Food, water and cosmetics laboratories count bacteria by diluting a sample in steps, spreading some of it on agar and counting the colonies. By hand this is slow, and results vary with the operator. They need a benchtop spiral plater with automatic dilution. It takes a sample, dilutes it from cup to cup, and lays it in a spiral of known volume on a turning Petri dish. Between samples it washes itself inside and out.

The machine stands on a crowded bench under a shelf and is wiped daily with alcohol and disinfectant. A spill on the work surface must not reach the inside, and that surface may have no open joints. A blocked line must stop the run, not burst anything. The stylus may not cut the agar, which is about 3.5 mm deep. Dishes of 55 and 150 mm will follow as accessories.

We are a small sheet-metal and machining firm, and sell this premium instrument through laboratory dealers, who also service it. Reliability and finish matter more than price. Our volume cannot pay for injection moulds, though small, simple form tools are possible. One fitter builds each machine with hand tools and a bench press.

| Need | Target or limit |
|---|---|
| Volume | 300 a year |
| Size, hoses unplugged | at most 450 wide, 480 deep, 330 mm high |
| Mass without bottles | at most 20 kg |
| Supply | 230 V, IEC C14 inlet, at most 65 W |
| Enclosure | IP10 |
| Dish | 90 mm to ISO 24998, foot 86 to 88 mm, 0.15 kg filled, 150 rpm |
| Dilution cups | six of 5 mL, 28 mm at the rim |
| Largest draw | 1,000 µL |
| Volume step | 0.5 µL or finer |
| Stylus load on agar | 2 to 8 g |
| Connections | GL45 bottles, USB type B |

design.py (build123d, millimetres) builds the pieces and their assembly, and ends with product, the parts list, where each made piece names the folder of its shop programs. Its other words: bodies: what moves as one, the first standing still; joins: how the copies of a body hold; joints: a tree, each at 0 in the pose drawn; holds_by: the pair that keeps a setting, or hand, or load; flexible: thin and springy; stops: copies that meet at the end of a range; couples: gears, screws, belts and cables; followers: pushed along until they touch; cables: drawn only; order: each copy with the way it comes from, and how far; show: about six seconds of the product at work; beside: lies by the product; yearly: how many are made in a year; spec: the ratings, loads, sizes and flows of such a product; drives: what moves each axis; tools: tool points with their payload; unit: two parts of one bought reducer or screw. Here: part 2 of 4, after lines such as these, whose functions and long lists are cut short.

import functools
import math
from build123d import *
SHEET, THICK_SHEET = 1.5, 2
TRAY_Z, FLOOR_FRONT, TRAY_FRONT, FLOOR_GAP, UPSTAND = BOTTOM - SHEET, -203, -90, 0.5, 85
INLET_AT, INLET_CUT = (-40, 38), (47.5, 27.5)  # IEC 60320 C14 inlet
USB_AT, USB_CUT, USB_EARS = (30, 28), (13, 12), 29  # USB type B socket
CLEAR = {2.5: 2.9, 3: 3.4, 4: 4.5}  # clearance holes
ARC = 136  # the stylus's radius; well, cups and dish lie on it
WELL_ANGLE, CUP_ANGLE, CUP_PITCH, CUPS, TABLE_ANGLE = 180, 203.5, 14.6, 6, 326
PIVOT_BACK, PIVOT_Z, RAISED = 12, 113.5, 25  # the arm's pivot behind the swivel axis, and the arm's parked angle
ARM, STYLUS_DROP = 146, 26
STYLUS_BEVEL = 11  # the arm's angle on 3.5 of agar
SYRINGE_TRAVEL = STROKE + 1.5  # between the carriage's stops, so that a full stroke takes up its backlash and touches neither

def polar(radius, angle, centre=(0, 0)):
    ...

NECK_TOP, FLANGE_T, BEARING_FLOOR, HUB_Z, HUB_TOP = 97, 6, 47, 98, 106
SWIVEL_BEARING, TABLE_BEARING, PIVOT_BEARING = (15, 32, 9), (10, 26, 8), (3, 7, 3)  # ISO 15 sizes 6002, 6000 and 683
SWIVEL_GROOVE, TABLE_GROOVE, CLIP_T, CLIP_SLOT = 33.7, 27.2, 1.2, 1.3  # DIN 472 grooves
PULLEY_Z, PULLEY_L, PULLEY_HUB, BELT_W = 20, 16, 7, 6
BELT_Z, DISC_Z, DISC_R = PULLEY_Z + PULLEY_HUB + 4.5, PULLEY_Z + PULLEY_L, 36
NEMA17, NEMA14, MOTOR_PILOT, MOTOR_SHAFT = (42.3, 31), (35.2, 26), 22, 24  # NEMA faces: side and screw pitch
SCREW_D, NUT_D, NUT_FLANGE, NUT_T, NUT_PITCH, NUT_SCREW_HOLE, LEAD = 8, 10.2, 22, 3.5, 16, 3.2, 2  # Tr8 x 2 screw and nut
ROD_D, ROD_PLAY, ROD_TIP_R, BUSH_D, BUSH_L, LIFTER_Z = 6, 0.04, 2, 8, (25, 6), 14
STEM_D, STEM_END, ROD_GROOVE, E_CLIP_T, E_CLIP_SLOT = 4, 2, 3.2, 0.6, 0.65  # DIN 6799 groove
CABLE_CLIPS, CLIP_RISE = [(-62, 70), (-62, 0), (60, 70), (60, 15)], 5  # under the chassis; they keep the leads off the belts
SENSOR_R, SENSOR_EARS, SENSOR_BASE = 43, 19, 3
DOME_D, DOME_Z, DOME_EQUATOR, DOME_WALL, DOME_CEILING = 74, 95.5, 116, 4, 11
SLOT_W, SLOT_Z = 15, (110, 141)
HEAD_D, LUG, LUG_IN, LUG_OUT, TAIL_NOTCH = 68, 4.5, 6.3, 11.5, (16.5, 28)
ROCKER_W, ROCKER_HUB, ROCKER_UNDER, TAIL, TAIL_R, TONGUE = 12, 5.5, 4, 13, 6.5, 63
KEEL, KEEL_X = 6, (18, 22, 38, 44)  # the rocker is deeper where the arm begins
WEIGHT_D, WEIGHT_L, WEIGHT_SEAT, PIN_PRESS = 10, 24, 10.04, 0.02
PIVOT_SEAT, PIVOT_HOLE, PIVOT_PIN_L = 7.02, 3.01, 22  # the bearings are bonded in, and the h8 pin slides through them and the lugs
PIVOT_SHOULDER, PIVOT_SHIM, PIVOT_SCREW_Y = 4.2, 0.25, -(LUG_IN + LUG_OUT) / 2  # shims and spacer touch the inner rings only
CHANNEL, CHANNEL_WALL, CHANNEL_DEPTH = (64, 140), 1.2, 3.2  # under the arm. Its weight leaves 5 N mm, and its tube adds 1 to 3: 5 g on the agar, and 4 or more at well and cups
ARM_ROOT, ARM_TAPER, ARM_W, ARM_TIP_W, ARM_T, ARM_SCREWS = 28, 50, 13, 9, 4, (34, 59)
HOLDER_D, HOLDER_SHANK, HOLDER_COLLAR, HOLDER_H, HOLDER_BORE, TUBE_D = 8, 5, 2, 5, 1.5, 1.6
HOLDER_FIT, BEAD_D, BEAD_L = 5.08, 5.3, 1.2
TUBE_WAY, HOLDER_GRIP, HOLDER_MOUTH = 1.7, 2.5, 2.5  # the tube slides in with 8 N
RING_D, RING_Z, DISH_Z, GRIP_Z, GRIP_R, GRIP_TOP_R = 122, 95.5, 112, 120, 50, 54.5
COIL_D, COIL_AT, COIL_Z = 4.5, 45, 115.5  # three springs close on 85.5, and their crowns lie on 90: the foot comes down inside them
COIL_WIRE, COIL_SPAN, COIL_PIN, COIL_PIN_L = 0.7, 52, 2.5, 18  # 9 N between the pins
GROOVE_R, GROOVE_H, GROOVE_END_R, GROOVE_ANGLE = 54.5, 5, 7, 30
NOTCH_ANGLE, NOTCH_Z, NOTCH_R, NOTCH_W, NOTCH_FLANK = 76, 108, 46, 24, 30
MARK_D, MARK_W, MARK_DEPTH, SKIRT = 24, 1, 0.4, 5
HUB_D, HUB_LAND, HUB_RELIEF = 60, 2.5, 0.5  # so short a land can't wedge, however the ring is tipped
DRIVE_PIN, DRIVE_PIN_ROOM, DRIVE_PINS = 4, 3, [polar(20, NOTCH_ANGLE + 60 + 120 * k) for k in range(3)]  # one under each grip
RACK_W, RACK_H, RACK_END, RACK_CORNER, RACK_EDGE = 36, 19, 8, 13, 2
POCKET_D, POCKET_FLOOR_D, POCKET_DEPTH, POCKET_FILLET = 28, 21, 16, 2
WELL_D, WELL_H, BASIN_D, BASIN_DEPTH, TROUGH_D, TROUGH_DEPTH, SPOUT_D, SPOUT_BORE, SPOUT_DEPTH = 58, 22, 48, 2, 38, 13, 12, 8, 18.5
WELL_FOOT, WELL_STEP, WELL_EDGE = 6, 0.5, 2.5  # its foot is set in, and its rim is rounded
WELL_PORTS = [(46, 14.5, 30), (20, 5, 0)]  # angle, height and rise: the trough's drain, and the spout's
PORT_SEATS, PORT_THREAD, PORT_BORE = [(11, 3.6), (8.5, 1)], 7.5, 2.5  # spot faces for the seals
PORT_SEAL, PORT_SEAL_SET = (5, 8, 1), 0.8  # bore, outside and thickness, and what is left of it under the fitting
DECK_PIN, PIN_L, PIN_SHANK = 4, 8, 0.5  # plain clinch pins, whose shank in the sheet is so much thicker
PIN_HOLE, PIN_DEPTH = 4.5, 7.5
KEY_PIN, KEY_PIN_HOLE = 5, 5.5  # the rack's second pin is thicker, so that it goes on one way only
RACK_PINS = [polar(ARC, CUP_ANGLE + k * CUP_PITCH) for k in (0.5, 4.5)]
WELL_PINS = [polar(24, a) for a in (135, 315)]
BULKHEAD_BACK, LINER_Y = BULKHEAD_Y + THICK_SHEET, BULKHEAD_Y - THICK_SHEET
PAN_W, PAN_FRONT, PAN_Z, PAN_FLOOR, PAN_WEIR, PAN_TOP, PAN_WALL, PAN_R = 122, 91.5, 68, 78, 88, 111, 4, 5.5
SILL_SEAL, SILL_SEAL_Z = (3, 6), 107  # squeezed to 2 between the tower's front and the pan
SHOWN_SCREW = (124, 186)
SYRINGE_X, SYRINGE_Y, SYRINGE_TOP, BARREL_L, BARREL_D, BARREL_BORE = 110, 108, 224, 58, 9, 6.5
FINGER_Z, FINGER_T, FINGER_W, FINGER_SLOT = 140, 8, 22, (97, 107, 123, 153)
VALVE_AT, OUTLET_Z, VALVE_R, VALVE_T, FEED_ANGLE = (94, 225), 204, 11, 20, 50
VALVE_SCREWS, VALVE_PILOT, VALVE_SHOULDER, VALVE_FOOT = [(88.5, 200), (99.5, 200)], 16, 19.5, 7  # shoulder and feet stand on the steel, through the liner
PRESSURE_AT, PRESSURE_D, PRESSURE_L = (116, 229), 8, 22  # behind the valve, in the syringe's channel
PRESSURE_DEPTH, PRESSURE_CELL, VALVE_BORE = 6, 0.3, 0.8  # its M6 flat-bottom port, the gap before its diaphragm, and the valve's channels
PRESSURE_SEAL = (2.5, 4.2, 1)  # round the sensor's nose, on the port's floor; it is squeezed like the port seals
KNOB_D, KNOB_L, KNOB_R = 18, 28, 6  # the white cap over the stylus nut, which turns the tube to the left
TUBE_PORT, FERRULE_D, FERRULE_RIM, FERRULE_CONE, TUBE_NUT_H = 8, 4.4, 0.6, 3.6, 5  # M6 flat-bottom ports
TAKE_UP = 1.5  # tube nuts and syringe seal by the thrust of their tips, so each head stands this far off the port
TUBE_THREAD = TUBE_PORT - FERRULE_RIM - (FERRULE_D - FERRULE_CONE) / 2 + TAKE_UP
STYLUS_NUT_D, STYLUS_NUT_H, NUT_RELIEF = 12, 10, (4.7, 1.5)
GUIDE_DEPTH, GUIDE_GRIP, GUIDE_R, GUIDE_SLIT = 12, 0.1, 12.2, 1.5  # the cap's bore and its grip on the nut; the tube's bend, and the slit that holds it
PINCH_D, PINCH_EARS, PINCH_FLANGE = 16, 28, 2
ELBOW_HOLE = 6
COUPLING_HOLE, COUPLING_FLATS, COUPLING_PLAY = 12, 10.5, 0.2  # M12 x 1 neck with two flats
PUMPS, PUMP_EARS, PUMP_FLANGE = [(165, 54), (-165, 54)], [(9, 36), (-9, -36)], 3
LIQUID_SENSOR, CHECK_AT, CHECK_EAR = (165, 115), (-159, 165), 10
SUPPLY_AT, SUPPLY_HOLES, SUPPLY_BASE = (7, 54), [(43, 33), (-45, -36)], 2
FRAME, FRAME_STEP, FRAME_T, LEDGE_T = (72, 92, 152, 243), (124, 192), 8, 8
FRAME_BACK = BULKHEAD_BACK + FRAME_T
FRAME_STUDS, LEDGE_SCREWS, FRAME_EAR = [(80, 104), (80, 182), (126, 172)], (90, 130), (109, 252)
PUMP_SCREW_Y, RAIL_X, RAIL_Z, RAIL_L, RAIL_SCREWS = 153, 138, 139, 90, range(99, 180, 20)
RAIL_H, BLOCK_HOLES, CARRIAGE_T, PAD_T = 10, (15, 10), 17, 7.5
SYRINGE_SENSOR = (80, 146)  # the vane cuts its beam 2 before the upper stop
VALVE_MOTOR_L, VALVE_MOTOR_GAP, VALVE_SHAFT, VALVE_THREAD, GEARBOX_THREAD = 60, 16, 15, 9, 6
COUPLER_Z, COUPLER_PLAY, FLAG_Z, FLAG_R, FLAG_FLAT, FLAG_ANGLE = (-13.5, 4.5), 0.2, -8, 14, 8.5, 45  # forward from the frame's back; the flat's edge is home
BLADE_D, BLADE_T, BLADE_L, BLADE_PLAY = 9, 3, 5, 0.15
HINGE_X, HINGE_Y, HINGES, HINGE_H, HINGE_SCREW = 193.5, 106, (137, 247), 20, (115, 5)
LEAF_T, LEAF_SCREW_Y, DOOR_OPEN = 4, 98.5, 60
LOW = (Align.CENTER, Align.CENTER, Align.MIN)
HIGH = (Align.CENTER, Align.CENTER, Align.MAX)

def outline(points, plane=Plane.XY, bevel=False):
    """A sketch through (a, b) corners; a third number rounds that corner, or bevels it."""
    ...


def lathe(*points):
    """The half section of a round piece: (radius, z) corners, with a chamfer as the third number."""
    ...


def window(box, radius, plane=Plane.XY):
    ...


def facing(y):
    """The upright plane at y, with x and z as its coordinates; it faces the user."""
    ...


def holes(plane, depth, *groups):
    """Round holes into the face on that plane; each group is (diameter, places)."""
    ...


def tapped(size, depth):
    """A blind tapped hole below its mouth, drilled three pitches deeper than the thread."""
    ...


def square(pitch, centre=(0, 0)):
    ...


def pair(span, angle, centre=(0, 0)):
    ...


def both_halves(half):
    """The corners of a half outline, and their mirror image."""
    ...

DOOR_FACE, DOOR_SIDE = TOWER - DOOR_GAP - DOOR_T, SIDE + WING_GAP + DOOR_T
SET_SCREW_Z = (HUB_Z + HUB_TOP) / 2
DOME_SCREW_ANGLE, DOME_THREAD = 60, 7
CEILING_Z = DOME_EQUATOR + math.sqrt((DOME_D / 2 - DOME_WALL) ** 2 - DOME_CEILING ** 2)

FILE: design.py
def hub_screw_hole(bearing, outside):
    """The way for an M4 set screw from a hub's rim to the flat of its shaft."""
    with BuildPart() as hole:
        with Locations(Location((0, 0, SET_SCREW_Z), (-90, 0, 0))):
            Cylinder(2, bearing[0] / 2 + 10, align=LOW)
            with Locations((0, 0, bearing[0] / 2 + 10)):
                Cylinder(CLEAR[4] / 2, outside / 2, align=LOW)
    return hole.part


def radial(radius, angle, z):
    """A place on a rim, with its z pointing outward."""
    return Plane((*polar(radius, angle), z), x_dir=(0, 0, 1), z_dir=(*polar(1, angle), 0)).location


def tail_notch():
    return window((TAIL_NOTCH[0], -TAIL_NOTCH[1] / 2, HEAD_D / 2 + 7, TAIL_NOTCH[1] / 2), 4.5, Plane.XY.offset(HUB_Z))


def make_head():
    """Turns with the hollow shaft; two lugs carry the arm's pivot, and the rim centres the dome"""
    with BuildPart() as head:
        revolve(lathe((SWIVEL_BEARING[0] / 2, HUB_Z, 0.3), (HEAD_D / 2 - 0.05, HUB_Z, 0.5), (HEAD_D / 2 - 0.05, HUB_TOP), (SWIVEL_BEARING[0] / 2, HUB_TOP)))
        for side in (-1, 1):
            extrude(window((PIVOT_BACK - LUG, side * LUG_IN, PIVOT_BACK + LUG, side * LUG_OUT), 1, Plane.XY.offset(HUB_TOP)), amount=PIVOT_Z + LUG - HUB_TOP, dir=(0, 0, 1))
        extrude(tail_notch(), amount=HUB_TOP - HUB_Z, dir=(0, 0, 1), mode=Mode.SUBTRACT)
        add(holes(facing(-LUG_OUT), 2 * LUG_OUT, (PIVOT_HOLE, [(PIVOT_BACK, PIVOT_Z)])), mode=Mode.SUBTRACT)
        add(holes(Plane.XY.offset(PIVOT_Z + LUG), LUG, (2.5, [(PIVOT_BACK, PIVOT_SCREW_Y)])), mode=Mode.SUBTRACT)
        add(hub_screw_hole(SWIVEL_BEARING, HEAD_D), mode=Mode.SUBTRACT)
        with Locations(radial(HEAD_D / 2, DOME_SCREW_ANGLE, SET_SCREW_Z)):
            add(tapped(3, DOME_THREAD), mode=Mode.SUBTRACT)
    return head.part


def dome_slot():
    return window((-SLOT_W / 2, SLOT_Z[0], SLOT_W / 2, SLOT_Z[1]), 2.2, Plane.YZ)  # corners rounded


def make_dome():
    outer, inner = DOME_D / 2, DOME_D / 2 - DOME_WALL
    with BuildPart() as dome:
        with BuildSketch(Plane.XZ):
            with BuildLine():
                Polyline((inner, DOME_EQUATOR), (inner, HUB_TOP), (HEAD_D / 2, HUB_TOP), (HEAD_D / 2, DOME_Z + 0.5), (HEAD_D / 2 + 0.5, DOME_Z), (outer - 0.3, DOME_Z), (outer, DOME_Z + 0.3), (outer, DOME_EQUATOR))
                RadiusArc((outer, DOME_EQUATOR), (0, DOME_EQUATOR + outer), -outer)
                Polyline((0, DOME_EQUATOR + outer), (0, CEILING_Z), (DOME_CEILING, CEILING_Z))
                RadiusArc((DOME_CEILING, CEILING_Z), (inner, DOME_EQUATOR), inner)
            make_face()
        revolve()
        extrude(dome_slot(), amount=outer, dir=(-1, 0, 0), mode=Mode.SUBTRACT)
        with Locations(radial(outer, DOME_SCREW_ANGLE, SET_SCREW_Z)):
            CounterSinkHole(CLEAR[3] / 2, CLEAR[3], DOME_WALL, 90)
    return dome.part


def make_rocker():
    """Rests on the push rod; the arm is screwed to its tongue, and its tail holds the counterweight."""
    with BuildPart() as rocker:
        with BuildSketch(Plane.XZ) as profile:
            add(outline([(-TAIL, -ROCKER_UNDER), *[(x, -under, 4) for x, under in zip(KEEL_X, (ROCKER_UNDER, KEEL, KEEL, ROCKER_UNDER))], (TONGUE, -ROCKER_UNDER, 0.5),
                         (TONGUE, -ARM_T / 2), (ARM_ROOT - 3, -ARM_T / 2, 4), (0, ROCKER_UNDER), (-TAIL, ROCKER_UNDER)]))
            Circle(ROCKER_HUB)
            with Locations((-TAIL, 0)):
                Circle(TAIL_R)
            fillet(profile.vertices().filter_by_position(Axis.X, -TAIL, ROCKER_HUB).filter_by(lambda v: abs(v.Y) > 2), 2.2)
            Circle(PIVOT_SEAT / 2, mode=Mode.SUBTRACT)
            with Locations((-TAIL, 0)):
                Circle(WEIGHT_SEAT / 2, mode=Mode.SUBTRACT)
        extrude(amount=ROCKER_W / 2, both=True)
        chamfer(rocker.edges().filter_by(GeomType.CIRCLE).filter_by(lambda edge: abs(edge.radius - PIVOT_SEAT / 2) < 1e-3), 0.3)
        add(holes(Plane.XY, KEEL, (CLEAR[2.5], [(x, 0) for x in ARM_SCREWS])), mode=Mode.SUBTRACT)
    return rocker.part


PIVOT_SPACER_L, SPACER_NECK = ROCKER_W - 2 * PIVOT_BEARING[2], 1.5


def make_pivot_spacer():
    """Lies between the inner rings; its collar keeps it in line for the pin"""
    bore, neck, collar, end = PIVOT_BEARING[0] / 2 + 0.05, PIVOT_SHOULDER / 2, PIVOT_SEAT / 2 - 0.16, PIVOT_SPACER_L / 2
    with BuildPart() as spacer:
        revolve(lathe((bore, -end), (neck, -end), (neck, SPACER_NECK - end), (collar, SPACER_NECK - end), (collar, end - SPACER_NECK), (neck, end - SPACER_NECK), (neck, end), (bore, end)))
    return spacer.part


def make_arm():
    tip, round_end = ARM + ARM_TIP_W / 2, ARM_TIP_W / 2 - 0.2
    channel = [(x, (ARM_W - (ARM_W - ARM_TIP_W) * (x - ARM_TAPER) / (tip - ARM_TAPER)) / 2 - CHANNEL_WALL, 2.2) for x in CHANNEL]
    with BuildPart() as arm:
        extrude(outline([(ARM_ROOT, -ARM_W / 2, 1), (ARM_TAPER, -ARM_W / 2), (tip, -ARM_TIP_W / 2, round_end), (tip, ARM_TIP_W / 2, round_end), (ARM_TAPER, ARM_W / 2), (ARM_ROOT, ARM_W / 2, 1)]), amount=ARM_T / 2, both=True)
        extrude(outline(channel + [(x, -y, r) for x, y, r in channel[::-1]], Plane.XY.offset(-ARM_T / 2)), amount=CHANNEL_DEPTH, dir=(0, 0, 1), mode=Mode.SUBTRACT)
        add(holes(Plane.XY.offset(ARM_T / 2), ARM_T, (2.5, [(x, 0) for x in ARM_SCREWS]), (HOLDER_SHANK, [(ARM, 0)])), mode=Mode.SUBTRACT)
    return arm.part


def make_stylus_holder():
    """A white plug that guides the stylus tube and grips it at its lower end; it is pushed into the arm's tip until its bead comes out below."""
    grip = HOLDER_GRIP - ARM_T - BEAD_L
    with BuildPart() as holder:
        revolve(lathe((HOLDER_BORE / 2, -ARM_T - BEAD_L), (BEAD_D / 2, -ARM_T - BEAD_L, 0.6), (BEAD_D / 2, -ARM_T), (HOLDER_FIT / 2, -ARM_T), (HOLDER_FIT / 2, 0),
                      (HOLDER_D / 2, 0), (HOLDER_D / 2, HOLDER_COLLAR, 0.4), (2.3, HOLDER_COLLAR), (2.3, HOLDER_H, 0.4),
                      (TUBE_WAY / 2, HOLDER_H, (HOLDER_MOUTH - TUBE_WAY) / 2), (TUBE_WAY / 2, grip + 0.06), (HOLDER_BORE / 2, grip)))
    return holder.part


def make_stylus():
    """Its face lies flat on the agar; the long side, which the maker marks, points away from the dome."""
    with BuildPart() as tube:
        with Locations((0, 0, -1)):
            add(make_ring(0.8, TUBE_D, STYLUS_DROP + ARM_T / 2 + HOLDER_H + 2))
        split(bisect_by=Plane.XY.rotated((0, STYLUS_BEVEL, 0)))
    return tube.part


# Turntable, rack and well


def make_table_hub():
    """The dish rings lift off this spigot. Three pins drive a ring, and carry it level until it is turned onto them"""
    rim, land = HUB_D / 2 - 0.05, HUB_TOP - 1 - HUB_LAND
    with BuildPart() as hub:
        revolve(lathe((TABLE_BEARING[0] / 2, HUB_Z, 0.3), (rim - HUB_RELIEF, HUB_Z, 0.5), (rim - HUB_RELIEF, land), (rim, land), (rim, HUB_TOP, 1), (TABLE_BEARING[0] / 2, HUB_TOP)))
        add(hub_screw_hole(TABLE_BEARING, HUB_D), mode=Mode.SUBTRACT)
        add(holes(Plane.XY.offset(HUB_TOP), HUB_TOP - HUB_Z, (DRIVE_PIN - PIN_PRESS, DRIVE_PINS)), mode=Mode.SUBTRACT)
    return hub.part


def notch_plan(grown):
    """A finger notch in plan, grown by its flanks' slope."""
    return window((NOTCH_R - grown, -NOTCH_W / 2 - grown, RING_D / 2 + 8 + grown, NOTCH_W / 2 + grown), 6 + grown)


GRIP_ANGLES = [NOTCH_ANGLE + 60 + 120 * k for k in range(3)]
COIL_PINS = [at for angle in GRIP_ANGLES for at in pair(COIL_SPAN, angle + 90, polar(COIL_AT, angle))]


def make_dish_ring():
    """Three grips, each with a groove and two pins for its spring, and a finger notch between each two."""
    rim, rise = RING_D / 2, GRIP_Z + 1 - NOTCH_Z
    with BuildPart() as ring:
        with BuildSketch(Plane.XZ) as section:
            with BuildLine():
                Polyline((GRIP_TOP_R, GRIP_Z), (GRIP_R + 0.5, GRIP_Z), (GRIP_R, GRIP_Z - 0.5), (GRIP_R, DISH_Z), (0, DISH_Z), (0, HUB_TOP), (HUB_D / 2, HUB_TOP), (HUB_D / 2, HUB_Z + 2), (HUB_D / 2 + 1, HUB_Z + 1),
                         (rim - 5, HUB_Z + 1), (rim - 5, RING_Z), (rim - 0.3, RING_Z), (rim, RING_Z + 0.3), (rim, RING_Z + SKIRT))
                TangentArc((rim, RING_Z + SKIRT), (GRIP_TOP_R, GRIP_Z), tangent=(0, 1))
            make_face()
            fillet(section.vertices().sort_by_distance((GRIP_TOP_R, GRIP_Z, 0))[0], 3)
        revolve()
        with BuildSketch(Plane.XY.offset(COIL_Z)):
            for angle in GRIP_ANGLES:
                SlotArc(Edge.make_circle(GROOVE_R - GROOVE_END_R, start_angle=angle - GROOVE_ANGLE, end_angle=angle + GROOVE_ANGLE), 2 * GROOVE_END_R)
        extrude(amount=GROOVE_H / 2, both=True, mode=Mode.SUBTRACT)
        add(holes(Plane.XY.offset(COIL_Z), COIL_Z - RING_Z, (COIL_PIN - PIN_PRESS, COIL_PINS)), mode=Mode.SUBTRACT)
        for k in range(3):
            turn = Rot(0, 0, NOTCH_ANGLE + 120 * k)
            loft([turn * Pos(0, 0, NOTCH_Z + up) * notch_plan(up * math.tan(math.radians(NOTCH_FLANK))) for up in (0, rise)], ruled=True, mode=Mode.SUBTRACT)
        with BuildSketch(Plane.XY.offset(DISH_Z)):
            Circle((MARK_D + MARK_W) / 2)
            Circle((MARK_D - MARK_W) / 2, mode=Mode.SUBTRACT)
        extrude(amount=-MARK_DEPTH, mode=Mode.SUBTRACT)
        add(holes(Plane.XY.offset(HUB_TOP + DRIVE_PIN_ROOM), DRIVE_PIN_ROOM, (PIN_HOLE, DRIVE_PINS)), mode=Mode.SUBTRACT)
    return ring.part


def make_grip_spring():
    """A close-wound extension spring, stretched along y with an eye on each pin; its coils are drawn as a tube"""
    bore = COIL_D - 2 * COIL_WIRE
    eyes = COIL_SPAN - (bore - COIL_PIN)
    with BuildPart() as spring:
        with BuildSketch(Plane.XZ):
            Circle(COIL_D / 2)
            Circle(bore / 2, mode=Mode.SUBTRACT)
        extrude(amount=eyes / 2 - 2 * COIL_WIRE, both=True)
        with Locations(*[(*at, -COIL_WIRE / 2) for at in pair(eyes, 90)]):
            add(make_ring(bore, COIL_D, COIL_WIRE))
    return spring.part


CUP_ANGLES = [CUP_ANGLE + k * CUP_PITCH for k in range(CUPS)]


def make_rack():
    """Six tapered pockets on the stylus's arc; it lies about the swivel axis."""
    first, last = CUP_ANGLES[0] - RACK_END, CUP_ANGLES[-1] + RACK_END
    with BuildPart() as rack:
        with BuildSketch() as plan:
            with BuildLine():
                for radius in (ARC - RACK_W / 2, ARC + RACK_W / 2):
                    CenterArc((0, 0), radius, first, last - first)
                for angle in (first, last):
                    Line(polar(ARC - RACK_W / 2, angle), polar(ARC + RACK_W / 2, angle))
            make_face()
            fillet(plan.vertices(), RACK_CORNER)
        extrude(amount=RACK_H)
        fillet(rack.faces().sort_by(Axis.Z)[-1].edges(), RACK_EDGE)
        with Locations(*[(*polar(ARC, a), RACK_H) for a in CUP_ANGLES]):
            Cone(POCKET_FLOOR_D / 2, POCKET_D / 2, POCKET_DEPTH, align=HIGH, mode=Mode.SUBTRACT)
        fillet(rack.edges().filter_by_position(Axis.Z, RACK_H - POCKET_DEPTH - 0.1, RACK_H - POCKET_DEPTH + 0.1), POCKET_FILLET)
        add(holes(Plane.XY.offset(PIN_DEPTH), PIN_DEPTH, (PIN_HOLE, RACK_PINS[:1]), (KEY_PIN_HOLE, RACK_PINS[1:])), mode=Mode.SUBTRACT)
    return rack.part


WELL_SEATS = [radial(WELL_D / 2, angle, z) * Rot(0, rise, 0) * Pos(0, 0, -depth) for (angle, z, rise), (_, depth) in zip(WELL_PORTS, PORT_SEATS)]


def make_well():
    """Liquid from the stylus wells up in the spout, washes its outside, and spills into the trough."""
    foot = WELL_D / 2 - WELL_STEP
    with BuildPart() as well:
        revolve(lathe((0, 0), (foot, 0, 0.5), (foot, WELL_FOOT), (WELL_D / 2, WELL_FOOT + WELL_STEP), (WELL_D / 2, WELL_H), (BASIN_D / 2, WELL_H), (BASIN_D / 2, WELL_H - BASIN_DEPTH),
                      (TROUGH_D / 2, WELL_H - BASIN_DEPTH), (TROUGH_D / 2, WELL_H - TROUGH_DEPTH), (SPOUT_D / 2, WELL_H - TROUGH_DEPTH), (SPOUT_D / 2, WELL_H - BASIN_DEPTH),
                      (SPOUT_BORE / 2, WELL_H - BASIN_DEPTH), (SPOUT_BORE / 2, WELL_H - SPOUT_DEPTH), (0, WELL_H - SPOUT_DEPTH)))
        fillet(well.faces().sort_by(Axis.Z)[-1].outer_wire().edges(), WELL_EDGE)
        for seat, (diameter, _) in zip(WELL_SEATS, PORT_SEATS):
            with Locations(seat):
                Cylinder(diameter / 2, diameter, align=LOW, mode=Mode.SUBTRACT)
                add(tapped(5, PORT_THREAD), mode=Mode.SUBTRACT)
        with Locations(WELL_SEATS[1]):
            Cylinder(PORT_BORE / 2, WELL_D / 2, align=HIGH, mode=Mode.SUBTRACT)
        add(holes(Plane.XY.offset(PIN_DEPTH), PIN_DEPTH, (PIN_HOLE, WELL_PINS)), mode=Mode.SUBTRACT)
    return well.part


# Syringe drive

VALVE_MOTOR_SCREWS = square(NEMA14[1], VALVE_AT)
FRAME_SLOT = (SYRINGE_X - FINGER_W / 2 - 4, FINGER_Z - SYRINGE_TRAVEL, SYRINGE_X + FINGER_W / 2 + 4, FINGER_Z + FINGER_T)  # its ends stop the carriage
VALVE_SENSOR = polar(FLAG_R + SENSOR_R - DISC_R, 90, VALVE_AT)
FRAME_THREADS = [(RAIL_X, z) for z in RAIL_SCREWS] + pair(SENSOR_EARS, 90, SYRINGE_SENSOR) + pair(SENSOR_EARS, 0, VALVE_SENSOR)
FRAME_HOLES = [(CLEAR[4], FRAME_STUDS), (PRESSURE_D + 1, [PRESSURE_AT, SHOWN_SCREW])]
LEDGE_SCREW_Y, LEDGE_THREAD, COUNTERBORE = BULKHEAD_BACK + FRAME_T / 2, 9, (6, 3.5)
LEDGE_HOLES = [Location((x, FRAME[1], -FRAME_T / 2), (90, 0, 0)) for x in LEDGE_SCREWS]


def make_pump_frame():
    """Carries rail, ledge and valve motor, and comes off the bulkhead's studs to the rear. One bore centres the valve and its coupler. Drawn flat, its front face up"""
    x0, z0, x1, z1 = FRAME
    with BuildPart() as frame:
        extrude(outline([(x0, z0, 1), (x1, z0, 8), (x1, FRAME_STEP[1], 3), (*FRAME_STEP, 6), (FRAME_STEP[0], z1, 3), (FRAME_EAR[0], z1, 5.5), (*FRAME_EAR, 3), (x0, FRAME_EAR[1], 3)]), amount=FRAME_T, dir=(0, 0, -1))
        extrude(window(FRAME_SLOT, 3.5), amount=FRAME_T, both=True, mode=Mode.SUBTRACT)
        add(holes(Plane.XY, FRAME_T, (VALVE_PILOT, [VALVE_AT]), *FRAME_HOLES, (CLEAR[3], VALVE_SCREWS), (3, FRAME_THREADS)), mode=Mode.SUBTRACT)
        with Locations(*VALVE_MOTOR_SCREWS):
            CounterBoreHole(CLEAR[3] / 2, COUNTERBORE[0] / 2, COUNTERBORE[1])
        with Locations(*LEDGE_HOLES):
            add(tapped(4, LEDGE_THREAD), mode=Mode.SUBTRACT)
    return frame.part


def make_pump_ledge():
    """The syringe motor hangs under it. Its two screws are tightened with the carriage run down, so that the nut sets the lead screw in line"""
    centre, reach = (SYRINGE_X, PUMP_SCREW_Y), NEMA17[0] / 2 + 2
    with BuildPart() as ledge:
        extrude(outline([(LEDGE_SCREWS[0] - 7, BULKHEAD_BACK, 1), (LEDGE_SCREWS[1] + 7, BULKHEAD_BACK, 1), (LEDGE_SCREWS[1] + 7, FRAME_BACK + 4, 4), (SYRINGE_X + reach, PUMP_SCREW_Y + reach, 4),
                         (SYRINGE_X - reach, PUMP_SCREW_Y + reach, 4), (LEDGE_SCREWS[0] - 7, FRAME_BACK + 4, 4)]), amount=LEDGE_T, dir=(0, 0, -1))
        add(holes(Plane.XY, LEDGE_T, (MOTOR_PILOT + 0.2, [centre]), (CLEAR[3], square(NEMA17[1], centre)), (CLEAR[4], [(x, LEDGE_SCREW_Y) for x in LEDGE_SCREWS])), mode=Mode.SUBTRACT)
    return ledge.part


PAD_Y = FRAME_BACK + RAIL_H
BLOCK_SCREWS = square(BLOCK_HOLES, (RAIL_X, CARRIAGE_T / 2))


def make_carriage():
    """Rides on the rail's block; its finger holds the plunger, and its vane enters the top switch."""
    left, right, vane = SYRINGE_X - FINGER_W / 2, SYRINGE_X + FINGER_W / 2, FRAME_BACK + 6.5
    body = [(right + 3, PAD_Y + PAD_T, 3.2), (right + 3, PUMP_SCREW_Y + 13, 5), (left, PUMP_SCREW_Y + 13, 5)]
    pad = [(RAIL_X + 11, PAD_Y, 1), (RAIL_X + 11, PAD_Y + PAD_T, 1)]
    with BuildPart() as carriage:
        extrude(outline([(left, SYRINGE_Y - 8, 2), (right, SYRINGE_Y - 8, 2), (right, PAD_Y, 3.2), *pad, *body, (left, vane + 1.5, 3.2), (left - 14, vane + 1.5), (left - 14, vane), (left, vane, 3.2)]), amount=FINGER_T, dir=(0, 0, 1))
        extrude(outline([(left, PAD_Y + 2, 1), (right - 4, PAD_Y + 2), (right + 4, PAD_Y), *pad, *body]), amount=CARRIAGE_T, dir=(0, 0, 1))
        add(holes(Plane.XY.offset(CARRIAGE_T), CARRIAGE_T, (NUT_D + 0.2, [(SYRINGE_X, PUMP_SCREW_Y)]), (NUT_SCREW_HOLE, pair(NUT_PITCH, 0, (SYRINGE_X, PUMP_SCREW_Y))), (CLEAR[3], [(SYRINGE_X, SYRINGE_Y)])), mode=Mode.SUBTRACT)
        add(holes(facing(PAD_Y), PAD_T, (CLEAR[3], BLOCK_SCREWS)), mode=Mode.SUBTRACT)
    return carriage.part


COUPLER_SCREW_Z = (COUPLER_Z[0] + FLAG_Z) / 2


def make_valve_coupler():
    """On the gearbox's shaft: its slot turns the valve's blade without side load, and its flag runs through the home switch"""
    (rear, front), body = COUPLER_Z, (VALVE_PILOT - COUPLER_PLAY) / 2
    with BuildPart() as coupler:
        revolve(lathe((2.5, rear, 0.3), (body, rear, 0.3), (body, FLAG_Z), (FLAG_R, FLAG_Z), (FLAG_R, FLAG_Z + SHEET), (body, FLAG_Z + SHEET), (body, front, 0.5), (2.5, front)))
        with Locations((0, 0, front)):
            Box(BLADE_T + BLADE_PLAY, VALVE_PILOT, BLADE_L, align=HIGH, mode=Mode.SUBTRACT)
        with Locations(Location((*polar(FLAG_FLAT, FLAG_ANGLE), FLAG_Z), (0, 0, FLAG_ANGLE))):
            Box(FLAG_R, 2 * FLAG_R, SHEET, align=(Align.MIN, Align.CENTER, Align.MIN), mode=Mode.SUBTRACT)
        add(holes(facing(0), body, (3, [(0, COUPLER_SCREW_Z)])), mode=Mode.SUBTRACT)
    return coupler.part


def nut_spigot():
    """The half section of a tube nut's M6 end, from the bore to the thread; its cone closes the ferrule on the tube."""
    return [(TUBE_WAY / 2, (FERRULE_CONE - TUBE_WAY) / 2 - TUBE_THREAD), (FERRULE_CONE / 2, -TUBE_THREAD), (2.4, -TUBE_THREAD), (3, 0.6 - TUBE_THREAD)]


def make_stylus_nut():
    """Knurled finger nut for the valve's M6 flat-bottom port. Only its cone bears, so it can be drawn up again when the ferrule has crept"""
    neck, relief, head = NUT_RELIEF[0] / 2, NUT_RELIEF[1], STYLUS_NUT_D / 2
    with BuildPart() as nut:
        revolve(lathe(*nut_spigot(), (3, -relief), (neck, -relief), (neck, 0), (head, 0), (head, STYLUS_NUT_H, 0.8), (TUBE_WAY / 2, STYLUS_NUT_H)))
    return nut.part


def make_tube_guide():
    """Is pushed onto the tightened stylus nut. The tube is pressed to the floor of its curved slit, and leaves toward the arm, so that it never buckles."""
    bore, floor = (STYLUS_NUT_D - GUIDE_GRIP) / 2, GUIDE_R + TUBE_D / 2
    with BuildPart() as guide:
        revolve(outline([(0, GUIDE_DEPTH), (bore, GUIDE_DEPTH), (bore, 0.5), (bore + 0.5, 0), (KNOB_D / 2, 0), (KNOB_D / 2, KNOB_L, KNOB_R), (0, KNOB_L)], Plane.XZ))
        with BuildSketch(Plane.XZ):
            with Locations((-GUIDE_R, GUIDE_DEPTH)):
                Circle(floor)
                Rectangle(2 * floor, GUIDE_DEPTH, align=(Align.CENTER, Align.MAX))
        extrude(amount=GUIDE_SLIT / 2, both=True, mode=Mode.SUBTRACT)
    return guide.part


# Standard parts


def screw(size, length, head, socket, depth):
    """A socket screw under the head's half section."""
    with BuildPart() as part:
        revolve(outline([(0, -length), (size / 2 - 0.3, -length), (size / 2, 0.3 - length), *head], Plane.XZ))
        with BuildSketch(Plane.XY.offset(head[-1][1])):
            RegularPolygon(socket / 2, 6, major_radius=False)
        extrude(amount=-depth, mode=Mode.SUBTRACT)
    return part.part


def make_cap_screw(size, length):
    """ISO 4762"""
    head = {3: 5.5, 4: 7}[size] / 2
    return screw(size, length, [(size / 2, 0), (head, 0), (head, size, 0.3), (0, size)], {3: 2.5, 4: 3}[size], size / 2)


def make_button_screw(size, length):
    """ISO 7380"""
    head, high = 0.95 * size, 0.55 * size
    return screw(size, length, [(size / 2, 0), (head, 0), (head, 0.4 * high, 0.3 * high), (0.45 * size, high), (0, high)], {2.5: 1.5, 3: 2, 4: 2.5}[size], 0.6 * high)


def make_flange_screw():
    """ISO 7380-2, M4 x 8; its flange bridges a slot."""
    return screw(4, 8, [(2, 0), (4.7, 0), (4.7, 0.8), (3.6, 0.8), (1.8, 2.2), (0, 2.2)], 2.5, 1.3)


def make_countersunk_screw(size, length):
    """ISO 10642"""
    return screw(size, length, [(size / 2, -0.62 * size), (1.12 * size, 0), (0, 0)], 2, 1.2)


def make_set_screw(size, length):
    """ISO 4026"""
    return screw(size, length, [(size / 2, 0), (0, 0)], size / 2, 2)

def make_thumb_screw():
    with BuildPart() as part:
        revolve(lathe((0, -14), (1.5, -14, 0.3), (1.5, 0), (6, 0, 0.3), (6, 2.5, 0.3), (0, 2.5)))
    return part.part


def make_hex_nut(size, across, high):
    with BuildPart() as nut:
        with BuildSketch():
            RegularPolygon(across / 2, 6, major_radius=False)
            Circle(size / 2, mode=Mode.SUBTRACT)
        extrude(amount=high)
    return nut.part


def make_ring(bore, outside, high):
    """Washers, standoffs, bearing rings and straight tubes."""
    with BuildPart() as ring:
        Cylinder(outside / 2, high, align=LOW)
        Hole(bore / 2)
    return ring.part


def make_pin(diameter, length):
    with BuildPart() as pin:
        revolve(lathe((0, 0), (diameter / 2, 0, 0.3), (diameter / 2, length, 0.3), (0, length)))
    return pin.part


def make_clinch_nut(size, shank, body, high):
    with BuildPart() as nut:
        revolve(lathe((size / 2, -0.9), (shank / 2, -0.9), (shank / 2, 0), (body / 2, 0), (body / 2, high), (size / 2, high)))
    return nut.part


def make_stud(size, length):
    with BuildPart() as stud:
        revolve(lathe((0, 0), (size / 2, 0), (size / 2, length, 0.12 * size), (0, length)))
    return stud.part


def make_clinch_pin(size):
    """Smooth and round-nosed, so that a wipe passes over it. Its head lies under the sheet, whose metal is pressed into the knurled shank."""
    shank, head = (size + PIN_SHANK) / 2, size / 2 + 1.25
    with BuildPart() as pin:
        revolve(outline([(0, -0.6), (head, -0.6), (head, 0), (shank, 0), (shank, SHEET), (size / 2, SHEET), (size / 2, PIN_L, 0.4 * size), (0, PIN_L)], Plane.XZ))
    return pin.part


def make_lock_nut(size, across):
    """ISO 10511"""
    with BuildPart() as nut:
        add(make_hex_nut(size, across, 0.8 * size))
        revolve(lathe((size / 2, 0), (0.47 * across, 0), (0.47 * across, size + 1, 0.4), (size / 2, size + 1)))
    return nut.part


def make_tapping_screw():
    """ISO 7049, 2.9 x 9.5"""
    with BuildPart() as part:
        revolve(lathe((0, -9.5), (0.3, -9.5), (1.45, -7.2), (1.45, 0), (2.75, 0), (2.75, 2.4, 1), (0, 2.4)))
    return part.part


def make_e_clip():
    """DIN 6799"""
    with BuildPart() as clip:
        add(make_ring(ROD_GROOVE, 7, E_CLIP_T))
        Box(4, 2.7, E_CLIP_T, align=(Align.MIN, Align.CENTER, Align.MIN), mode=Mode.SUBTRACT)
    return clip.part


def make_cable_clip():
    """A self-adhesive clip; the lead runs along y."""
    with BuildPart() as clip:
        Box(12, 12, 1.2, align=LOW)
        Box(5.6, 8, CLIP_RISE + 2.8, align=LOW)
        add(holes(facing(-4), 8, (2.8, [(0, CLIP_RISE)])), mode=Mode.SUBTRACT)
        with Locations((0, 0, CLIP_RISE)):
            Box(1.8, 8, 3, align=LOW, mode=Mode.SUBTRACT)
    return clip.part


def make_foot():
    with BuildPart() as foot:
        Cone(8.4, 10, TRAY_Z, align=HIGH)
    return foot.part


def make_inner_ring(bearing):
    bore, outside, width = bearing
    return make_ring(bore, bore + 0.32 * (outside - bore), width)


def make_outer_ring(bearing):
    bore, outside, width = bearing
    return make_ring(bore + 0.32 * (outside - bore) + 0.3, outside, width)


def make_circlip(groove):
    """DIN 472, sprung into its groove."""
    with BuildPart() as clip:
        with BuildSketch():
            Circle(groove / 2)
            with Locations((0, -0.6)):
                Circle(groove / 2 - 2.4, mode=Mode.SUBTRACT)
            Rectangle(6, groove, align=(Align.CENTER, Align.MAX), mode=Mode.SUBTRACT)
        extrude(amount=CLIP_T)
    return clip.part


def make_wave_washer(sizes):
    bore, outside, sheet, high = sizes
    wave = (high - sheet) / 2
    rims = [Edge.make_spline([(*polar(d / 2, a), wave + wave * math.cos(math.radians(3 * a))) for a in range(0, 360, 10)], periodic=True) for d in (bore, outside)]
    with BuildPart() as washer:
        extrude(Face.make_surface_from_curves(*rims), amount=sheet, dir=(0, 0, 1))
    return washer.part


def make_bush(length):
    with BuildPart() as bush:
        revolve(lathe((ROD_D / 2 + 0.02, 1 - length), (BUSH_D / 2, 1 - length, 0.3), (BUSH_D / 2, 0), (6, 0), (6, 1), (ROD_D / 2 + 0.02, 1)))
    return bush.part


def make_grommet(hole, bore, lip, panel=THICK_SHEET):
    waist = hole / 2
    with BuildPart() as grommet:
        revolve(lathe((bore / 2, -panel - 2), (waist + 1, -panel - 2, 1), (waist + 1, -panel), (waist, -panel), (waist, 0), (waist + lip, 0), (waist + lip, 2, 1), (bore / 2, 2)))
    return grommet.part


def make_sill_seal():
    with BuildPart() as strip:
        Box(PAN_W, *SILL_SEAL, align=(Align.CENTER, Align.MIN, Align.MIN))
    return strip.part


# Motors, belts and guides

MOTOR_PLUG, PLUG_DROP = 7, 5  # a motor's keyed plug stands out of its side, near its rear face


def make_stepper(face, length, shaft=5, thread=4.5):
    side, pitch = face
    with BuildPart() as motor:
        Box(side, side, length, align=HIGH)
        chamfer(motor.edges().filter_by(Axis.Z), side / 10)
        Cylinder(MOTOR_PILOT / 2, 2, align=LOW)
        with Locations((0, -side / 2, PLUG_DROP - length)):
            Box(14, 2 * MOTOR_PLUG, 5)
        add(holes(Plane.XY.offset(2), 9, (shaft + 0.2, [(0, 0)])), mode=Mode.SUBTRACT)
        add(holes(Plane.XY, thread, (3, square(pitch))), mode=Mode.SUBTRACT)
    return motor.part


def make_motor_shaft(length=MOTOR_SHAFT, flat=16):
    with BuildPart() as shaft:
        revolve(lathe((0, -6.8), (2.5, -6.8), (2.5, length, 0.3), (0, length)))
        with Locations((0, 2.5, length)):
            Box(5, 1, flat, align=HIGH, mode=Mode.SUBTRACT)
    return shaft.part


def make_lead_screw(length):
    with BuildPart() as lead:
        revolve(lathe((0, -6.8), (SCREW_D / 2, -6.8), (SCREW_D / 2, length, 0.8), (0, length)))
    return lead.part


NUT_THREADS = pair(NUT_PITCH, 0) + pair(NUT_PITCH, 90)


def make_lead_nut():
    """Its flange lies from z = 0 up, and has four M3 holes."""
    with BuildPart() as nut:
        revolve(lathe((SCREW_D / 2 + 0.05, -1.5), (NUT_D / 2, -1.5), (NUT_D / 2, 0), (NUT_FLANGE / 2, 0), (NUT_FLANGE / 2, NUT_T), (NUT_D / 2, NUT_T), (NUT_D / 2, 13.5), (SCREW_D / 2 + 0.05, 13.5)))
        add(holes(Plane.XY.offset(NUT_T), NUT_T, (3, NUT_THREADS)), mode=Mode.SUBTRACT)
    return nut.part


def pitch_r(teeth):
    return teeth / math.pi


def make_pulley(teeth, bore, hub, set_screw):
    """GT2, flanged; the set screw lies along y."""
    tip = pitch_r(teeth) - 0.26
    with BuildPart() as pulley:
        Cylinder(hub / 2, PULLEY_HUB, align=LOW)
        with Locations((0, 0, PULLEY_HUB), (0, 0, PULLEY_L - 1)):
            Cylinder(tip + 2, 1, align=LOW)
        points = [polar(r, (k + share) * 360 / teeth) for k in range(teeth) for r, share in ((tip - 0.75, -0.22), (tip - 0.75, 0.22), (tip, 0.35), (tip, 0.65))]
        extrude(outline(points, Plane.XY.offset(PULLEY_HUB + 1)), amount=PULLEY_L - PULLEY_HUB - 2, dir=(0, 0, 1))
        Hole(bore / 2)
        add(holes(facing(0), hub, (set_screw, [(0, PULLEY_HUB / 2)])), mode=Mode.SUBTRACT)
    return pulley.part


def make_belt(teeth, span):
    """GT2, round a wheel at the origin and a pinion at x = span; its teeth are drawn on the free runs."""
    wheel, pinion = pitch_r(teeth[0]), pitch_r(teeth[1])
    lean = math.degrees(math.asin((wheel - pinion) / span))
    with BuildPart() as belt:
        with BuildSketch():
            for grown, mode in ((0.38, Mode.ADD), (-0.25, Mode.SUBTRACT)):
                a, b = polar(wheel + grown, 90 - lean), polar(pinion + grown, 90 - lean, (span, 0))
                with BuildLine(mode=Mode.PRIVATE) as loop:
                    Line(a, b)
                    ThreePointArc(b, (span + pinion + grown, 0), (b[0], -b[1]))
                    Line((b[0], -b[1]), (a[0], -a[1]))
                    ThreePointArc((a[0], -a[1]), (-wheel - grown, 0), a)
                make_face(loop.edges(), mode=mode)
            start, run = polar(wheel - 0.25, 90 - lean), span * math.cos(math.radians(lean))
            with Locations(*[Location((x, side * y), -side * lean) for side in (-1, 1) for x, y in (polar(s, -lean, start) for s in range(8, int(run) - 3, 2))]):
                Rectangle(1.1, 1.2)
        extrude(amount=BELT_W / 2, both=True)
    return belt.part


def rail_section(play):
    w, waist = 4.5 + play, 3.7 + play
    half = [(w, -play), (w, 2.9), (waist, 3.8), (waist, 4.4), (w, 5.2), (w, 6.5 + play)]
    return outline(both_halves(half), Plane.YZ)


def make_rail():
    with BuildPart() as rail:
        extrude(rail_section(0), amount=RAIL_L / 2, both=True)
        with Locations((0, 0, 6.5)), GridLocations(20, 0, 5, 1):
            CounterBoreHole(1.75, 3, 3.5)
    return rail.part


def make_rail_block():
    with BuildPart() as block:
        with Locations((0, 0, 2)):
            Box(18.9, 20, RAIL_H - 2, align=LOW)
            Box(28.9, 19.4, RAIL_H - 2.4, align=LOW)
        extrude(rail_section(0.05), amount=15, both=True, mode=Mode.SUBTRACT)
        add(holes(Plane.XY.offset(RAIL_H), 3, (3, square(BLOCK_HOLES[::-1]))), mode=Mode.SUBTRACT)
    return block.part


# Electrics


def make_optical_switch(side_slot):
    """A slot of 5, lying along its seat or standing up from it; the plug is at +x."""
    with BuildPart() as switch:
        Box(6.5, 25, SENSOR_BASE, align=LOW)
        with Locations((-3.5, 0, 0) if side_slot else (0, 0, 0)):
            Box(*((17, 7, 13.5) if side_slot else (6.5, 13, 13)), align=LOW)
        with Locations((-12, 0, 4.75) if side_slot else (0, 0, 3)):
            Box(*((16, 8, 5) if side_slot else (7, 5, 11)), align=LOW, mode=Mode.SUBTRACT)
        with Locations((6, 0, 3) if side_slot else (6, 0, 0)):
            Box(6, 7, 4 if side_slot else 3, align=LOW)
        add(holes(Plane.XY.offset(SENSOR_BASE), SENSOR_BASE, (3.2, pair(SENSOR_EARS, 90))), mode=Mode.SUBTRACT)
    return switch.part


TERMINALS = [-33 + 9.5 * k for k in range(5)]  # L, N, earth, 0 V, +24 V


def make_supply():
    with BuildPart() as supply:
        Box(99, 82, SUPPLY_BASE, align=LOW)
        with Locations((-8.5, 0, 0)):
            Box(82, 82, 30, align=LOW)
        with Locations((*SUPPLY_HOLES[1], SUPPLY_BASE)):
            Box(11, 11, 30, align=LOW, mode=Mode.SUBTRACT)
        with Locations(*[(40, y, 0) for y in TERMINALS]):
            Box(15, 8, 17, align=LOW)
            Cylinder(3.3, 19.5, align=LOW)
        with Locations((-8.5, 0, 30)), GridLocations(8, 8, 8, 8):
            Cylinder(2.5, 2, mode=Mode.SUBTRACT)
        add(holes(Plane.XY.offset(SUPPLY_BASE), SUPPLY_BASE, (3.5, SUPPLY_HOLES)), mode=Mode.SUBTRACT)
    return supply.part


INLET_TABS = [(14, 4), (14, -4), (-11.5, 0)]  # live and neutral behind fuse and switch; earth


def make_inlet():
    with BuildPart() as inlet:
        extrude(window((-25.75, -15.5, 25.75, 15.5), 2), amount=3, dir=(0, 0, 1))
        with BuildSketch():
            RectangleRounded(INLET_CUT[0] - 0.4, INLET_CUT[1] - 0.4, 2)
        extrude(amount=-24)
        extrude(outline([(-21.8, -12.3), (-10.2, -12.3), (-5.2, -7.3), (-5.2, 7.3), (-10.2, 12.3), (-21.8, 12.3)], Plane.XY.offset(3)), amount=16.5, dir=(0, 0, -1), mode=Mode.SUBTRACT)
        with Locations((-15.5, -7, -14), (-15.5, 7, -14), (-11.5, 0, -14)):
            Box(4, 2, 15.5, align=LOW)
        with Locations(*[(*at, -24) for at in INLET_TABS]):
            Box(4.8, 0.8, 16)
        with Locations((0.3, 0, 3)):  # fuse drawer
            Box(7, 23, 1)
        with Locations(Location((14, 0, 2), (9, 0, 0))):  # rocker
            Box(12.6, 17.6, 5)
        for side in (-1, 1):  # snaps
            edge = INLET_CUT[1] / 2
            extrude(outline([(side * (edge - 0.5), -SHEET - 0.1), (side * (edge + 0.7), -SHEET - 0.1), (side * (edge - 0.5), -SHEET - 7)], Plane.YZ), amount=4, both=True)
    return inlet.part


def make_usb_socket():
    with BuildPart() as socket:
        with BuildSketch():
            SlotOverall(USB_EARS + 9, 9)
        extrude(amount=5)
        Box(18, 16, 26, align=LOW)
        Box(8.5, 7.8, 9, align=LOW, mode=Mode.SUBTRACT)
        Box(5.6, 3.2, 9, align=LOW)
        add(holes(Plane.XY.offset(5), 5, (3, pair(USB_EARS, 0))), mode=Mode.SUBTRACT)
    return socket.part


LUG_T, EARTH_NUT_T = 0.8, 3.2


def make_ring_terminal():
    with BuildPart() as lug:
        Cylinder(4, LUG_T, align=LOW)
        with Locations((8, 0, 0)):
            Box(12, 4, LUG_T, align=LOW)
        with Locations((12, 0, 0)):
            Box(8, 4, 4, align=LOW)
        Hole(2.15)
    return lug.part


# Fluid parts

PORT_OUT, PUMP_PORTS, PUMP_HEAD, PUMP_BARB = 8, (8, 24), 31, 41  # rear hoses run this far from the bulkhead
BAY_HOSE, BAY_BARB, BAY_BORE = 3, 2.4, 1.2  # silicone 3 x 1.5, and its barbs
OUT_HOSE, OUT_BARB, OUT_BORE = 5, 4, 2.2  # silicone 5 x 3


def barb(root, tip, diameter=BAY_BARB):
    """A hose tail on the z axis."""
    way = math.copysign(1, tip - root)
    with BuildPart() as tail:
        revolve(lathe((0, root), (diameter * 0.4, root), (diameter * 0.4, tip - way * 4), (diameter / 2, tip - way * 4), (diameter * 0.36, tip), (0, tip)))
    return tail.part


def make_pump(tube_outlet=False):
    """A diaphragm pump on its side bracket, with head and ports at +y; the feed pump's outlet is an M6 flat-bottom port"""
    with BuildPart() as pump:
        extrude(window((-14, -41, 14, 41), 3), amount=PUMP_FLANGE, dir=(0, 0, 1))
        Box(28, 2 * PUMP_HEAD, 5, align=LOW)
        with Locations((0, PUMP_HEAD - 15, 0)):
            Box(28, 30, 32, align=LOW)
        with Locations(Location((0, -15, 17), (90, 0, 0))):
            Cylinder(13, 32)
        with Locations(*[Location((0, 0, z), (-90, 0, 0)) for z in (PUMP_PORTS[:1] if tube_outlet else PUMP_PORTS)]):
            add(barb(PUMP_HEAD - 1, PUMP_BARB))
        if tube_outlet:
            add(holes(facing(PUMP_HEAD - TUBE_PORT), TUBE_PORT, (6, [(0, PUMP_PORTS[1])])), mode=Mode.SUBTRACT)
        add(holes(Plane.XY.offset(PUMP_FLANGE), PUMP_FLANGE, (CLEAR[3], PUMP_EARS)), mode=Mode.SUBTRACT)
    return pump.part


LIQUID_LEAD = (-3.8, 0, 13)


def make_liquid_sensor():
    """The hose snaps into its channel, which lies along y and holds it in the beam"""
    with BuildPart() as sensor:
        Box(25, 10, SENSOR_BASE, align=LOW)
        Box(11, 14, LIQUID_LEAD[2], align=LOW)
        add(holes(facing(-7), 14, (BAY_HOSE, [(0, PORT_OUT)])), mode=Mode.SUBTRACT)
        with Locations((0, 0, PORT_OUT)):
            Box(0.8 * BAY_HOSE, 14, 6, align=LOW, mode=Mode.SUBTRACT)
        add(holes(Plane.XY.offset(SENSOR_BASE), SENSOR_BASE, (3.2, pair(SENSOR_EARS, 0))), mode=Mode.SUBTRACT)
    return sensor.part


def make_ferrule():
    """Stands on a port's floor, and is squeezed onto the tube by the nut's cone"""
    top = FERRULE_RIM + FERRULE_D / 2 - 1
    with BuildPart() as ferrule:
        revolve(lathe((TUBE_D / 2, 0), (FERRULE_D / 2, 0), (FERRULE_D / 2, FERRULE_RIM), (1, top), (TUBE_D / 2, top)))
    return ferrule.part


def make_tube_nut():
    with BuildPart() as nut:
        revolve(lathe(*nut_spigot(), (3, 0), (TUBE_WAY / 2, 0)))
        add(make_hex_nut(TUBE_WAY, 8, TUBE_NUT_H))
    return nut.part


PRESSURE_STEM = PRESSURE_DEPTH - PORT_SEAL_SET


def make_pressure_sensor():
    """Its nose, with the diaphragm, stands in the seal's bore; the shoulder lands when the stem has squeezed the seal by 20%"""
    nose, tip = PRESSURE_SEAL[0] / 2, PRESSURE_CELL - PRESSURE_DEPTH
    with BuildPart() as sensor:
        revolve(lathe((0, tip), (nose, tip), (nose, -PRESSURE_STEM), (3, -PRESSURE_STEM, 0.5), (3, 0), (PRESSURE_D / 2, 0), (PRESSURE_D / 2, PRESSURE_L, 0.8), (0, PRESSURE_L)))
    return sensor.part


PINCH_HOSE = 14  # from the bulkhead's back to the hose


def make_pinch_valve(angle):
    """The solenoid lies behind the bulkhead; the slotted head looks into the bay."""
    with BuildPart() as valve:
        with BuildSketch():
            RectangleRounded(19, PINCH_EARS + 8, 4)
        extrude(amount=-PINCH_FLANGE)
        Cylinder(9.5, 38, align=HIGH)
        Cylinder(PINCH_D / 2, 4, align=LOW)
        with BuildSketch():
            Circle(PINCH_D / 2)
            Rectangle(8, 2 * PINCH_D, rotation=angle, mode=Mode.INTERSECT)
        extrude(amount=PINCH_HOSE + 3)
        with BuildSketch(Plane.XY.offset(PINCH_HOSE - 2)):
            Rectangle(2 * PINCH_D, 3.6, rotation=angle)
        extrude(amount=6, mode=Mode.SUBTRACT)
        add(holes(Plane.XY, PINCH_FLANGE, (3.2, pair(PINCH_EARS, 90))), mode=Mode.SUBTRACT)
    return valve.part


ELBOW_RISE, ELBOW_REACH, ELBOW_TAIL = 8, 12, 19


def make_elbow():
    with BuildPart() as elbow:
        Box(9, 9, ELBOW_RISE + 4, align=LOW)
        fillet(elbow.edges().filter_by(Axis.Z), 3)
        Cylinder(ELBOW_HOLE / 2, 10, align=HIGH)
        add(barb(-10, -ELBOW_TAIL))
        with Locations(Location((0, 0, ELBOW_RISE), (0, 90, 0))):
            add(barb(3, ELBOW_REACH))
            Cylinder(BAY_BORE / 2, ELBOW_REACH, align=LOW, mode=Mode.SUBTRACT)
        with Locations((0, 0, ELBOW_RISE)):
            Cylinder(BAY_BORE / 2, ELBOW_RISE + ELBOW_TAIL, align=HIGH, mode=Mode.SUBTRACT)
    return elbow.part


WYE_SPAN, WYE_REACH, WYE_T = 12, 16, 10


def make_wye():
    """Joins two hoses into one; it sits on a stud of the bulkhead"""
    with BuildPart() as wye:
        extrude(outline([(-10, 7, 2), (-5, -7, 2), (5, -7, 2), (10, 7, 2)]), amount=WYE_T, dir=(0, 0, 1))
        with Locations(*[Location((x, 0, PORT_OUT), (-90, 0, 0)) for x in (-WYE_SPAN / 2, WYE_SPAN / 2)], Location((0, 0, PORT_OUT), (90, 0, 0))):
            add(barb(6, WYE_REACH))
        Hole(1.6)
    return wye.part


COUPLING_TAIL, PLUG_TIP, LATCH_Z, LATCH_T = 24, 33, 6.5, 0.6


def make_coupling():
    with BuildPart() as socket:
        revolve(lathe((0, -11), (COUPLING_HOLE / 2, -11, 0.5), (COUPLING_HOLE / 2, 0), (8, 0), (8, 9, 0.8), (4, 9), (4, 1), (0, 1)))
        with Locations(*pair(COUPLING_FLATS + 2, 0)):
            Box(2, COUPLING_HOLE, 11, align=HIGH, mode=Mode.SUBTRACT)
        add(barb(-11, -COUPLING_TAIL))
        Hole(BAY_BORE / 2)
        extrude(window((-6.05, -6.05, 6.05, 10), 2, Plane.XY.offset(LATCH_Z)), amount=LATCH_T, dir=(0, 0, 1), mode=Mode.SUBTRACT)
    return socket.part


def make_coupling_latch():
    with BuildPart() as latch:
        with BuildSketch(Plane.XY.offset(LATCH_Z)):
            add(window((-6, -6, 6, 10), 2))
            Circle(3.3, mode=Mode.SUBTRACT)
        extrude(amount=LATCH_T)
        with Locations((0, 9.6, LATCH_Z + LATCH_T)):
            Box(7, 0.8, 6, align=HIGH)
    return latch.part


def make_coupling_plug():
    with BuildPart() as plug:
        revolve(lathe((0, 1), (3.95, 1, 0.5), (3.95, LATCH_Z), (3.25, LATCH_Z), (3.25, LATCH_Z + LATCH_T), (3.95, LATCH_Z + LATCH_T), (3.95, 9.2), (6, 9.2), (6, 13), (6.8, 13), (6.8, 21, 0.8), (3.5, 21), (2.4, 26), (0, 26)))
        add(barb(26, PLUG_TIP, OUT_BARB))
        Hole(OUT_BORE / 2)
    return plug.part


WELL_BARB, WELL_BARB_THREAD, CHECK_D, CHECK_REACH = 13, 7, 8, 13


def make_check_valve():
    """In the trough's line: without it the pump would draw air there, and never empty the spout"""
    with BuildPart() as valve:
        Cylinder(CHECK_D / 2, 10)
        for way in (-1, 1):
            add(barb(way * 5, way * CHECK_REACH))
        Hole(BAY_BORE / 2)
    return valve.part


def make_check_clip():
    """The check valve snaps in, along y"""
    with BuildPart() as clip:
        with BuildSketch(Plane.XZ):
            with Locations((0, PORT_OUT)):
                Circle(CHECK_D / 2 + 1)
            Rectangle(5, PORT_OUT, align=(Align.CENTER, Align.MIN))
            Rectangle(CHECK_EAR + 4, THICK_SHEET, align=(Align.MIN, Align.MIN))
            with Locations((0, PORT_OUT)):
                Circle(CHECK_D / 2, mode=Mode.SUBTRACT)
                Rectangle(CHECK_D - 0.8, CHECK_D, align=(Align.CENTER, Align.MIN), mode=Mode.SUBTRACT)
        extrude(amount=4, both=True)
        add(holes(Plane.XY.offset(THICK_SHEET), THICK_SHEET, (3.2, [(CHECK_EAR, 0)])), mode=Mode.SUBTRACT)
    return clip.part


def make_well_barb(diameter, bore):
    with BuildPart() as fitting:
        with BuildSketch():
            RegularPolygon(4, 6, major_radius=False)
        extrude(amount=4)
        Cylinder(2.5, WELL_BARB_THREAD, align=HIGH)
        add(barb(4, WELL_BARB, diameter))
        Hole(bore / 2)
    return fitting.part


VALVE_DROP, VALVE_REACH = VALVE_AT[1] - OUTLET_Z, SYRINGE_X - VALVE_AT[0]
VALVE_HOLES = [(x - VALVE_AT[0], z - VALVE_AT[1]) for x, z in VALVE_SCREWS]
VALVE_SEAT, VALVE_MID, PRESSURE_PORT = SYRINGE_TOP - VALVE_AT[1], LINER_Y - SYRINGE_Y, (PRESSURE_AT[0] - VALVE_AT[0], PRESSURE_AT[1] - VALVE_AT[1])
FEED_BOSS, SPIGOT_L = 19, 7
FEED_PORT, STYLUS_PORT = radial(FEED_BOSS, FEED_ANGLE, VALVE_MID), Location((0, -VALVE_DROP, VALVE_T))


def channel(*corners):
    """A passage in the valve, from corner to corner."""
    with BuildPart() as passage:
        for start, end in zip(corners, corners[1:]):
            with Locations(Plane(start, z_dir=Vector(end) - Vector(start))):
                Cylinder(VALVE_BORE / 2, math.dist(start, end), align=LOW)
        with Locations(*corners[1:-1]):
            Sphere(VALVE_BORE / 2 + 0.05)
    return passage.part


def make_valve():
    """Three M6 flat-bottom ports: feed above, syringe at the right, stylus below. The pressure sensor's port is in its back.

    The syringe's only way to the rotor leads in at the top of the sensor's seal, across the diaphragm, and out at the bottom: each stroke and each wash sweeps it
    """
    (x, y), edge, ahead = PRESSURE_PORT, PRESSURE_SEAL[0] / 2 - VALVE_BORE / 2 - 0.1, VALVE_T - 3.5
    with BuildPart() as valve:
        extrude(outline([(-VALVE_R, VALVE_R, VALVE_R - 1), (-VALVE_R, -VALVE_DROP - VALVE_R, VALVE_R - 1), (VALVE_R, -VALVE_DROP - VALVE_R, VALVE_R - 1), (VALVE_R, VALVE_SEAT),
                         (VALVE_REACH + 11, VALVE_SEAT, 2), (VALVE_REACH + 11, VALVE_R, 2)]), amount=VALVE_T, dir=(0, 0, 1))
        chamfer(valve.faces().sort_by(Axis.Z)[-1].edges(), 0.8)
        revolve(lathe((0, 0), (VALVE_SHOULDER / 2, 0), (VALVE_SHOULDER / 2, -THICK_SHEET), (VALVE_PILOT / 2 - 0.03, -THICK_SHEET), (VALVE_PILOT / 2 - 0.03, -SPIGOT_L, 0.5), (0, -SPIGOT_L)))
        add(holes(Plane.XY, THICK_SHEET, (VALVE_FOOT, VALVE_HOLES)))
        with Locations(FEED_PORT):
            Cylinder(5, TUBE_PORT + 2, align=HIGH)
            Cylinder(0.5, FEED_BOSS, align=HIGH, mode=Mode.SUBTRACT)
        with Locations(FEED_PORT, STYLUS_PORT):
            Cylinder(3, TUBE_PORT, align=HIGH, mode=Mode.SUBTRACT)
        with Locations((0, 0, 1)):
            Cylinder(6.05, 14, align=LOW, mode=Mode.SUBTRACT)
        add(holes(Plane.XY.offset(VALVE_THREAD), VALVE_THREAD + SPIGOT_L, (BLADE_D + 0.1, [(0, 0)]), (3, VALVE_HOLES)), mode=Mode.SUBTRACT)
        add(holes(facing(VALVE_SEAT), 5, (6, [(VALVE_REACH, VALVE_MID)])), mode=Mode.SUBTRACT)
        add(holes(Plane.XY.offset(PRESSURE_DEPTH), PRESSURE_DEPTH, (6, [PRESSURE_PORT])), mode=Mode.SUBTRACT)
        add(channel((VALVE_REACH, VALVE_SEAT, VALVE_MID), (VALVE_REACH, VALVE_SEAT + 7.5, VALVE_MID), (x, y + edge, VALVE_MID), (x, y + edge, 0)), mode=Mode.SUBTRACT)
        add(channel((x, y - edge, 0), (x, y - edge, ahead), (0, 0, ahead), (0, 0, VALVE_MID)), mode=Mode.SUBTRACT)
        add(channel((0, 0, VALVE_MID), (0, -VALVE_DROP, VALVE_MID), (0, -VALVE_DROP, VALVE_T)), mode=Mode.SUBTRACT)
    return valve.part


def make_valve_rotor():
    """Its stem ends in a blade, which lies along y."""
    with BuildPart() as rotor:
        revolve(lathe((0, 14.95), (6, 14.95), (6, 1.05), (BLADE_D / 2, 1.05), (BLADE_D / 2, -SPIGOT_L - BLADE_L, 0.5), (0, -SPIGOT_L - BLADE_L)))
        with Locations(*[(x, 0, -SPIGOT_L) for x, _ in pair(BLADE_T + BLADE_D, 0)]):
            Box(BLADE_D, BLADE_D + 1, BLADE_L, align=HIGH, mode=Mode.SUBTRACT)
    return rotor.part


def make_syringe_barrel():
    with BuildPart() as barrel:
        revolve(lathe((BARREL_BORE / 2, -BARREL_L), (BARREL_D / 2, -BARREL_L), (BARREL_D / 2, -TAKE_UP, 0.5), (3, -TAKE_UP), (3, 5, 0.4), (0.5, 5), (0.5, -6), (BARREL_BORE / 2, -6)))
    return barrel.part


def make_plunger():
    foot, tip = FINGER_Z + FINGER_T - SYRINGE_TOP, -6.5
    with BuildPart() as plunger:
        revolve(lathe((1.5, foot), (3.5, foot), (3.5, foot + 12), (4.5, foot + 12), (4.5, foot + 15, 0.5), (2.5, foot + 15), (2.5, tip - 7), (BARREL_BORE / 2 - 0.02, tip - 7), (BARREL_BORE / 2 - 0.02, tip, 0.4), (0, tip), (0, foot + 8), (1.5, foot + 8)))
    return plunger.part


LEAF_X, LEAF_HOLES = DOOR_SIDE - HINGE_X, pair(2 * HINGE_SCREW[1], 90, (LEAF_SCREW_Y - HINGE_Y, 0))
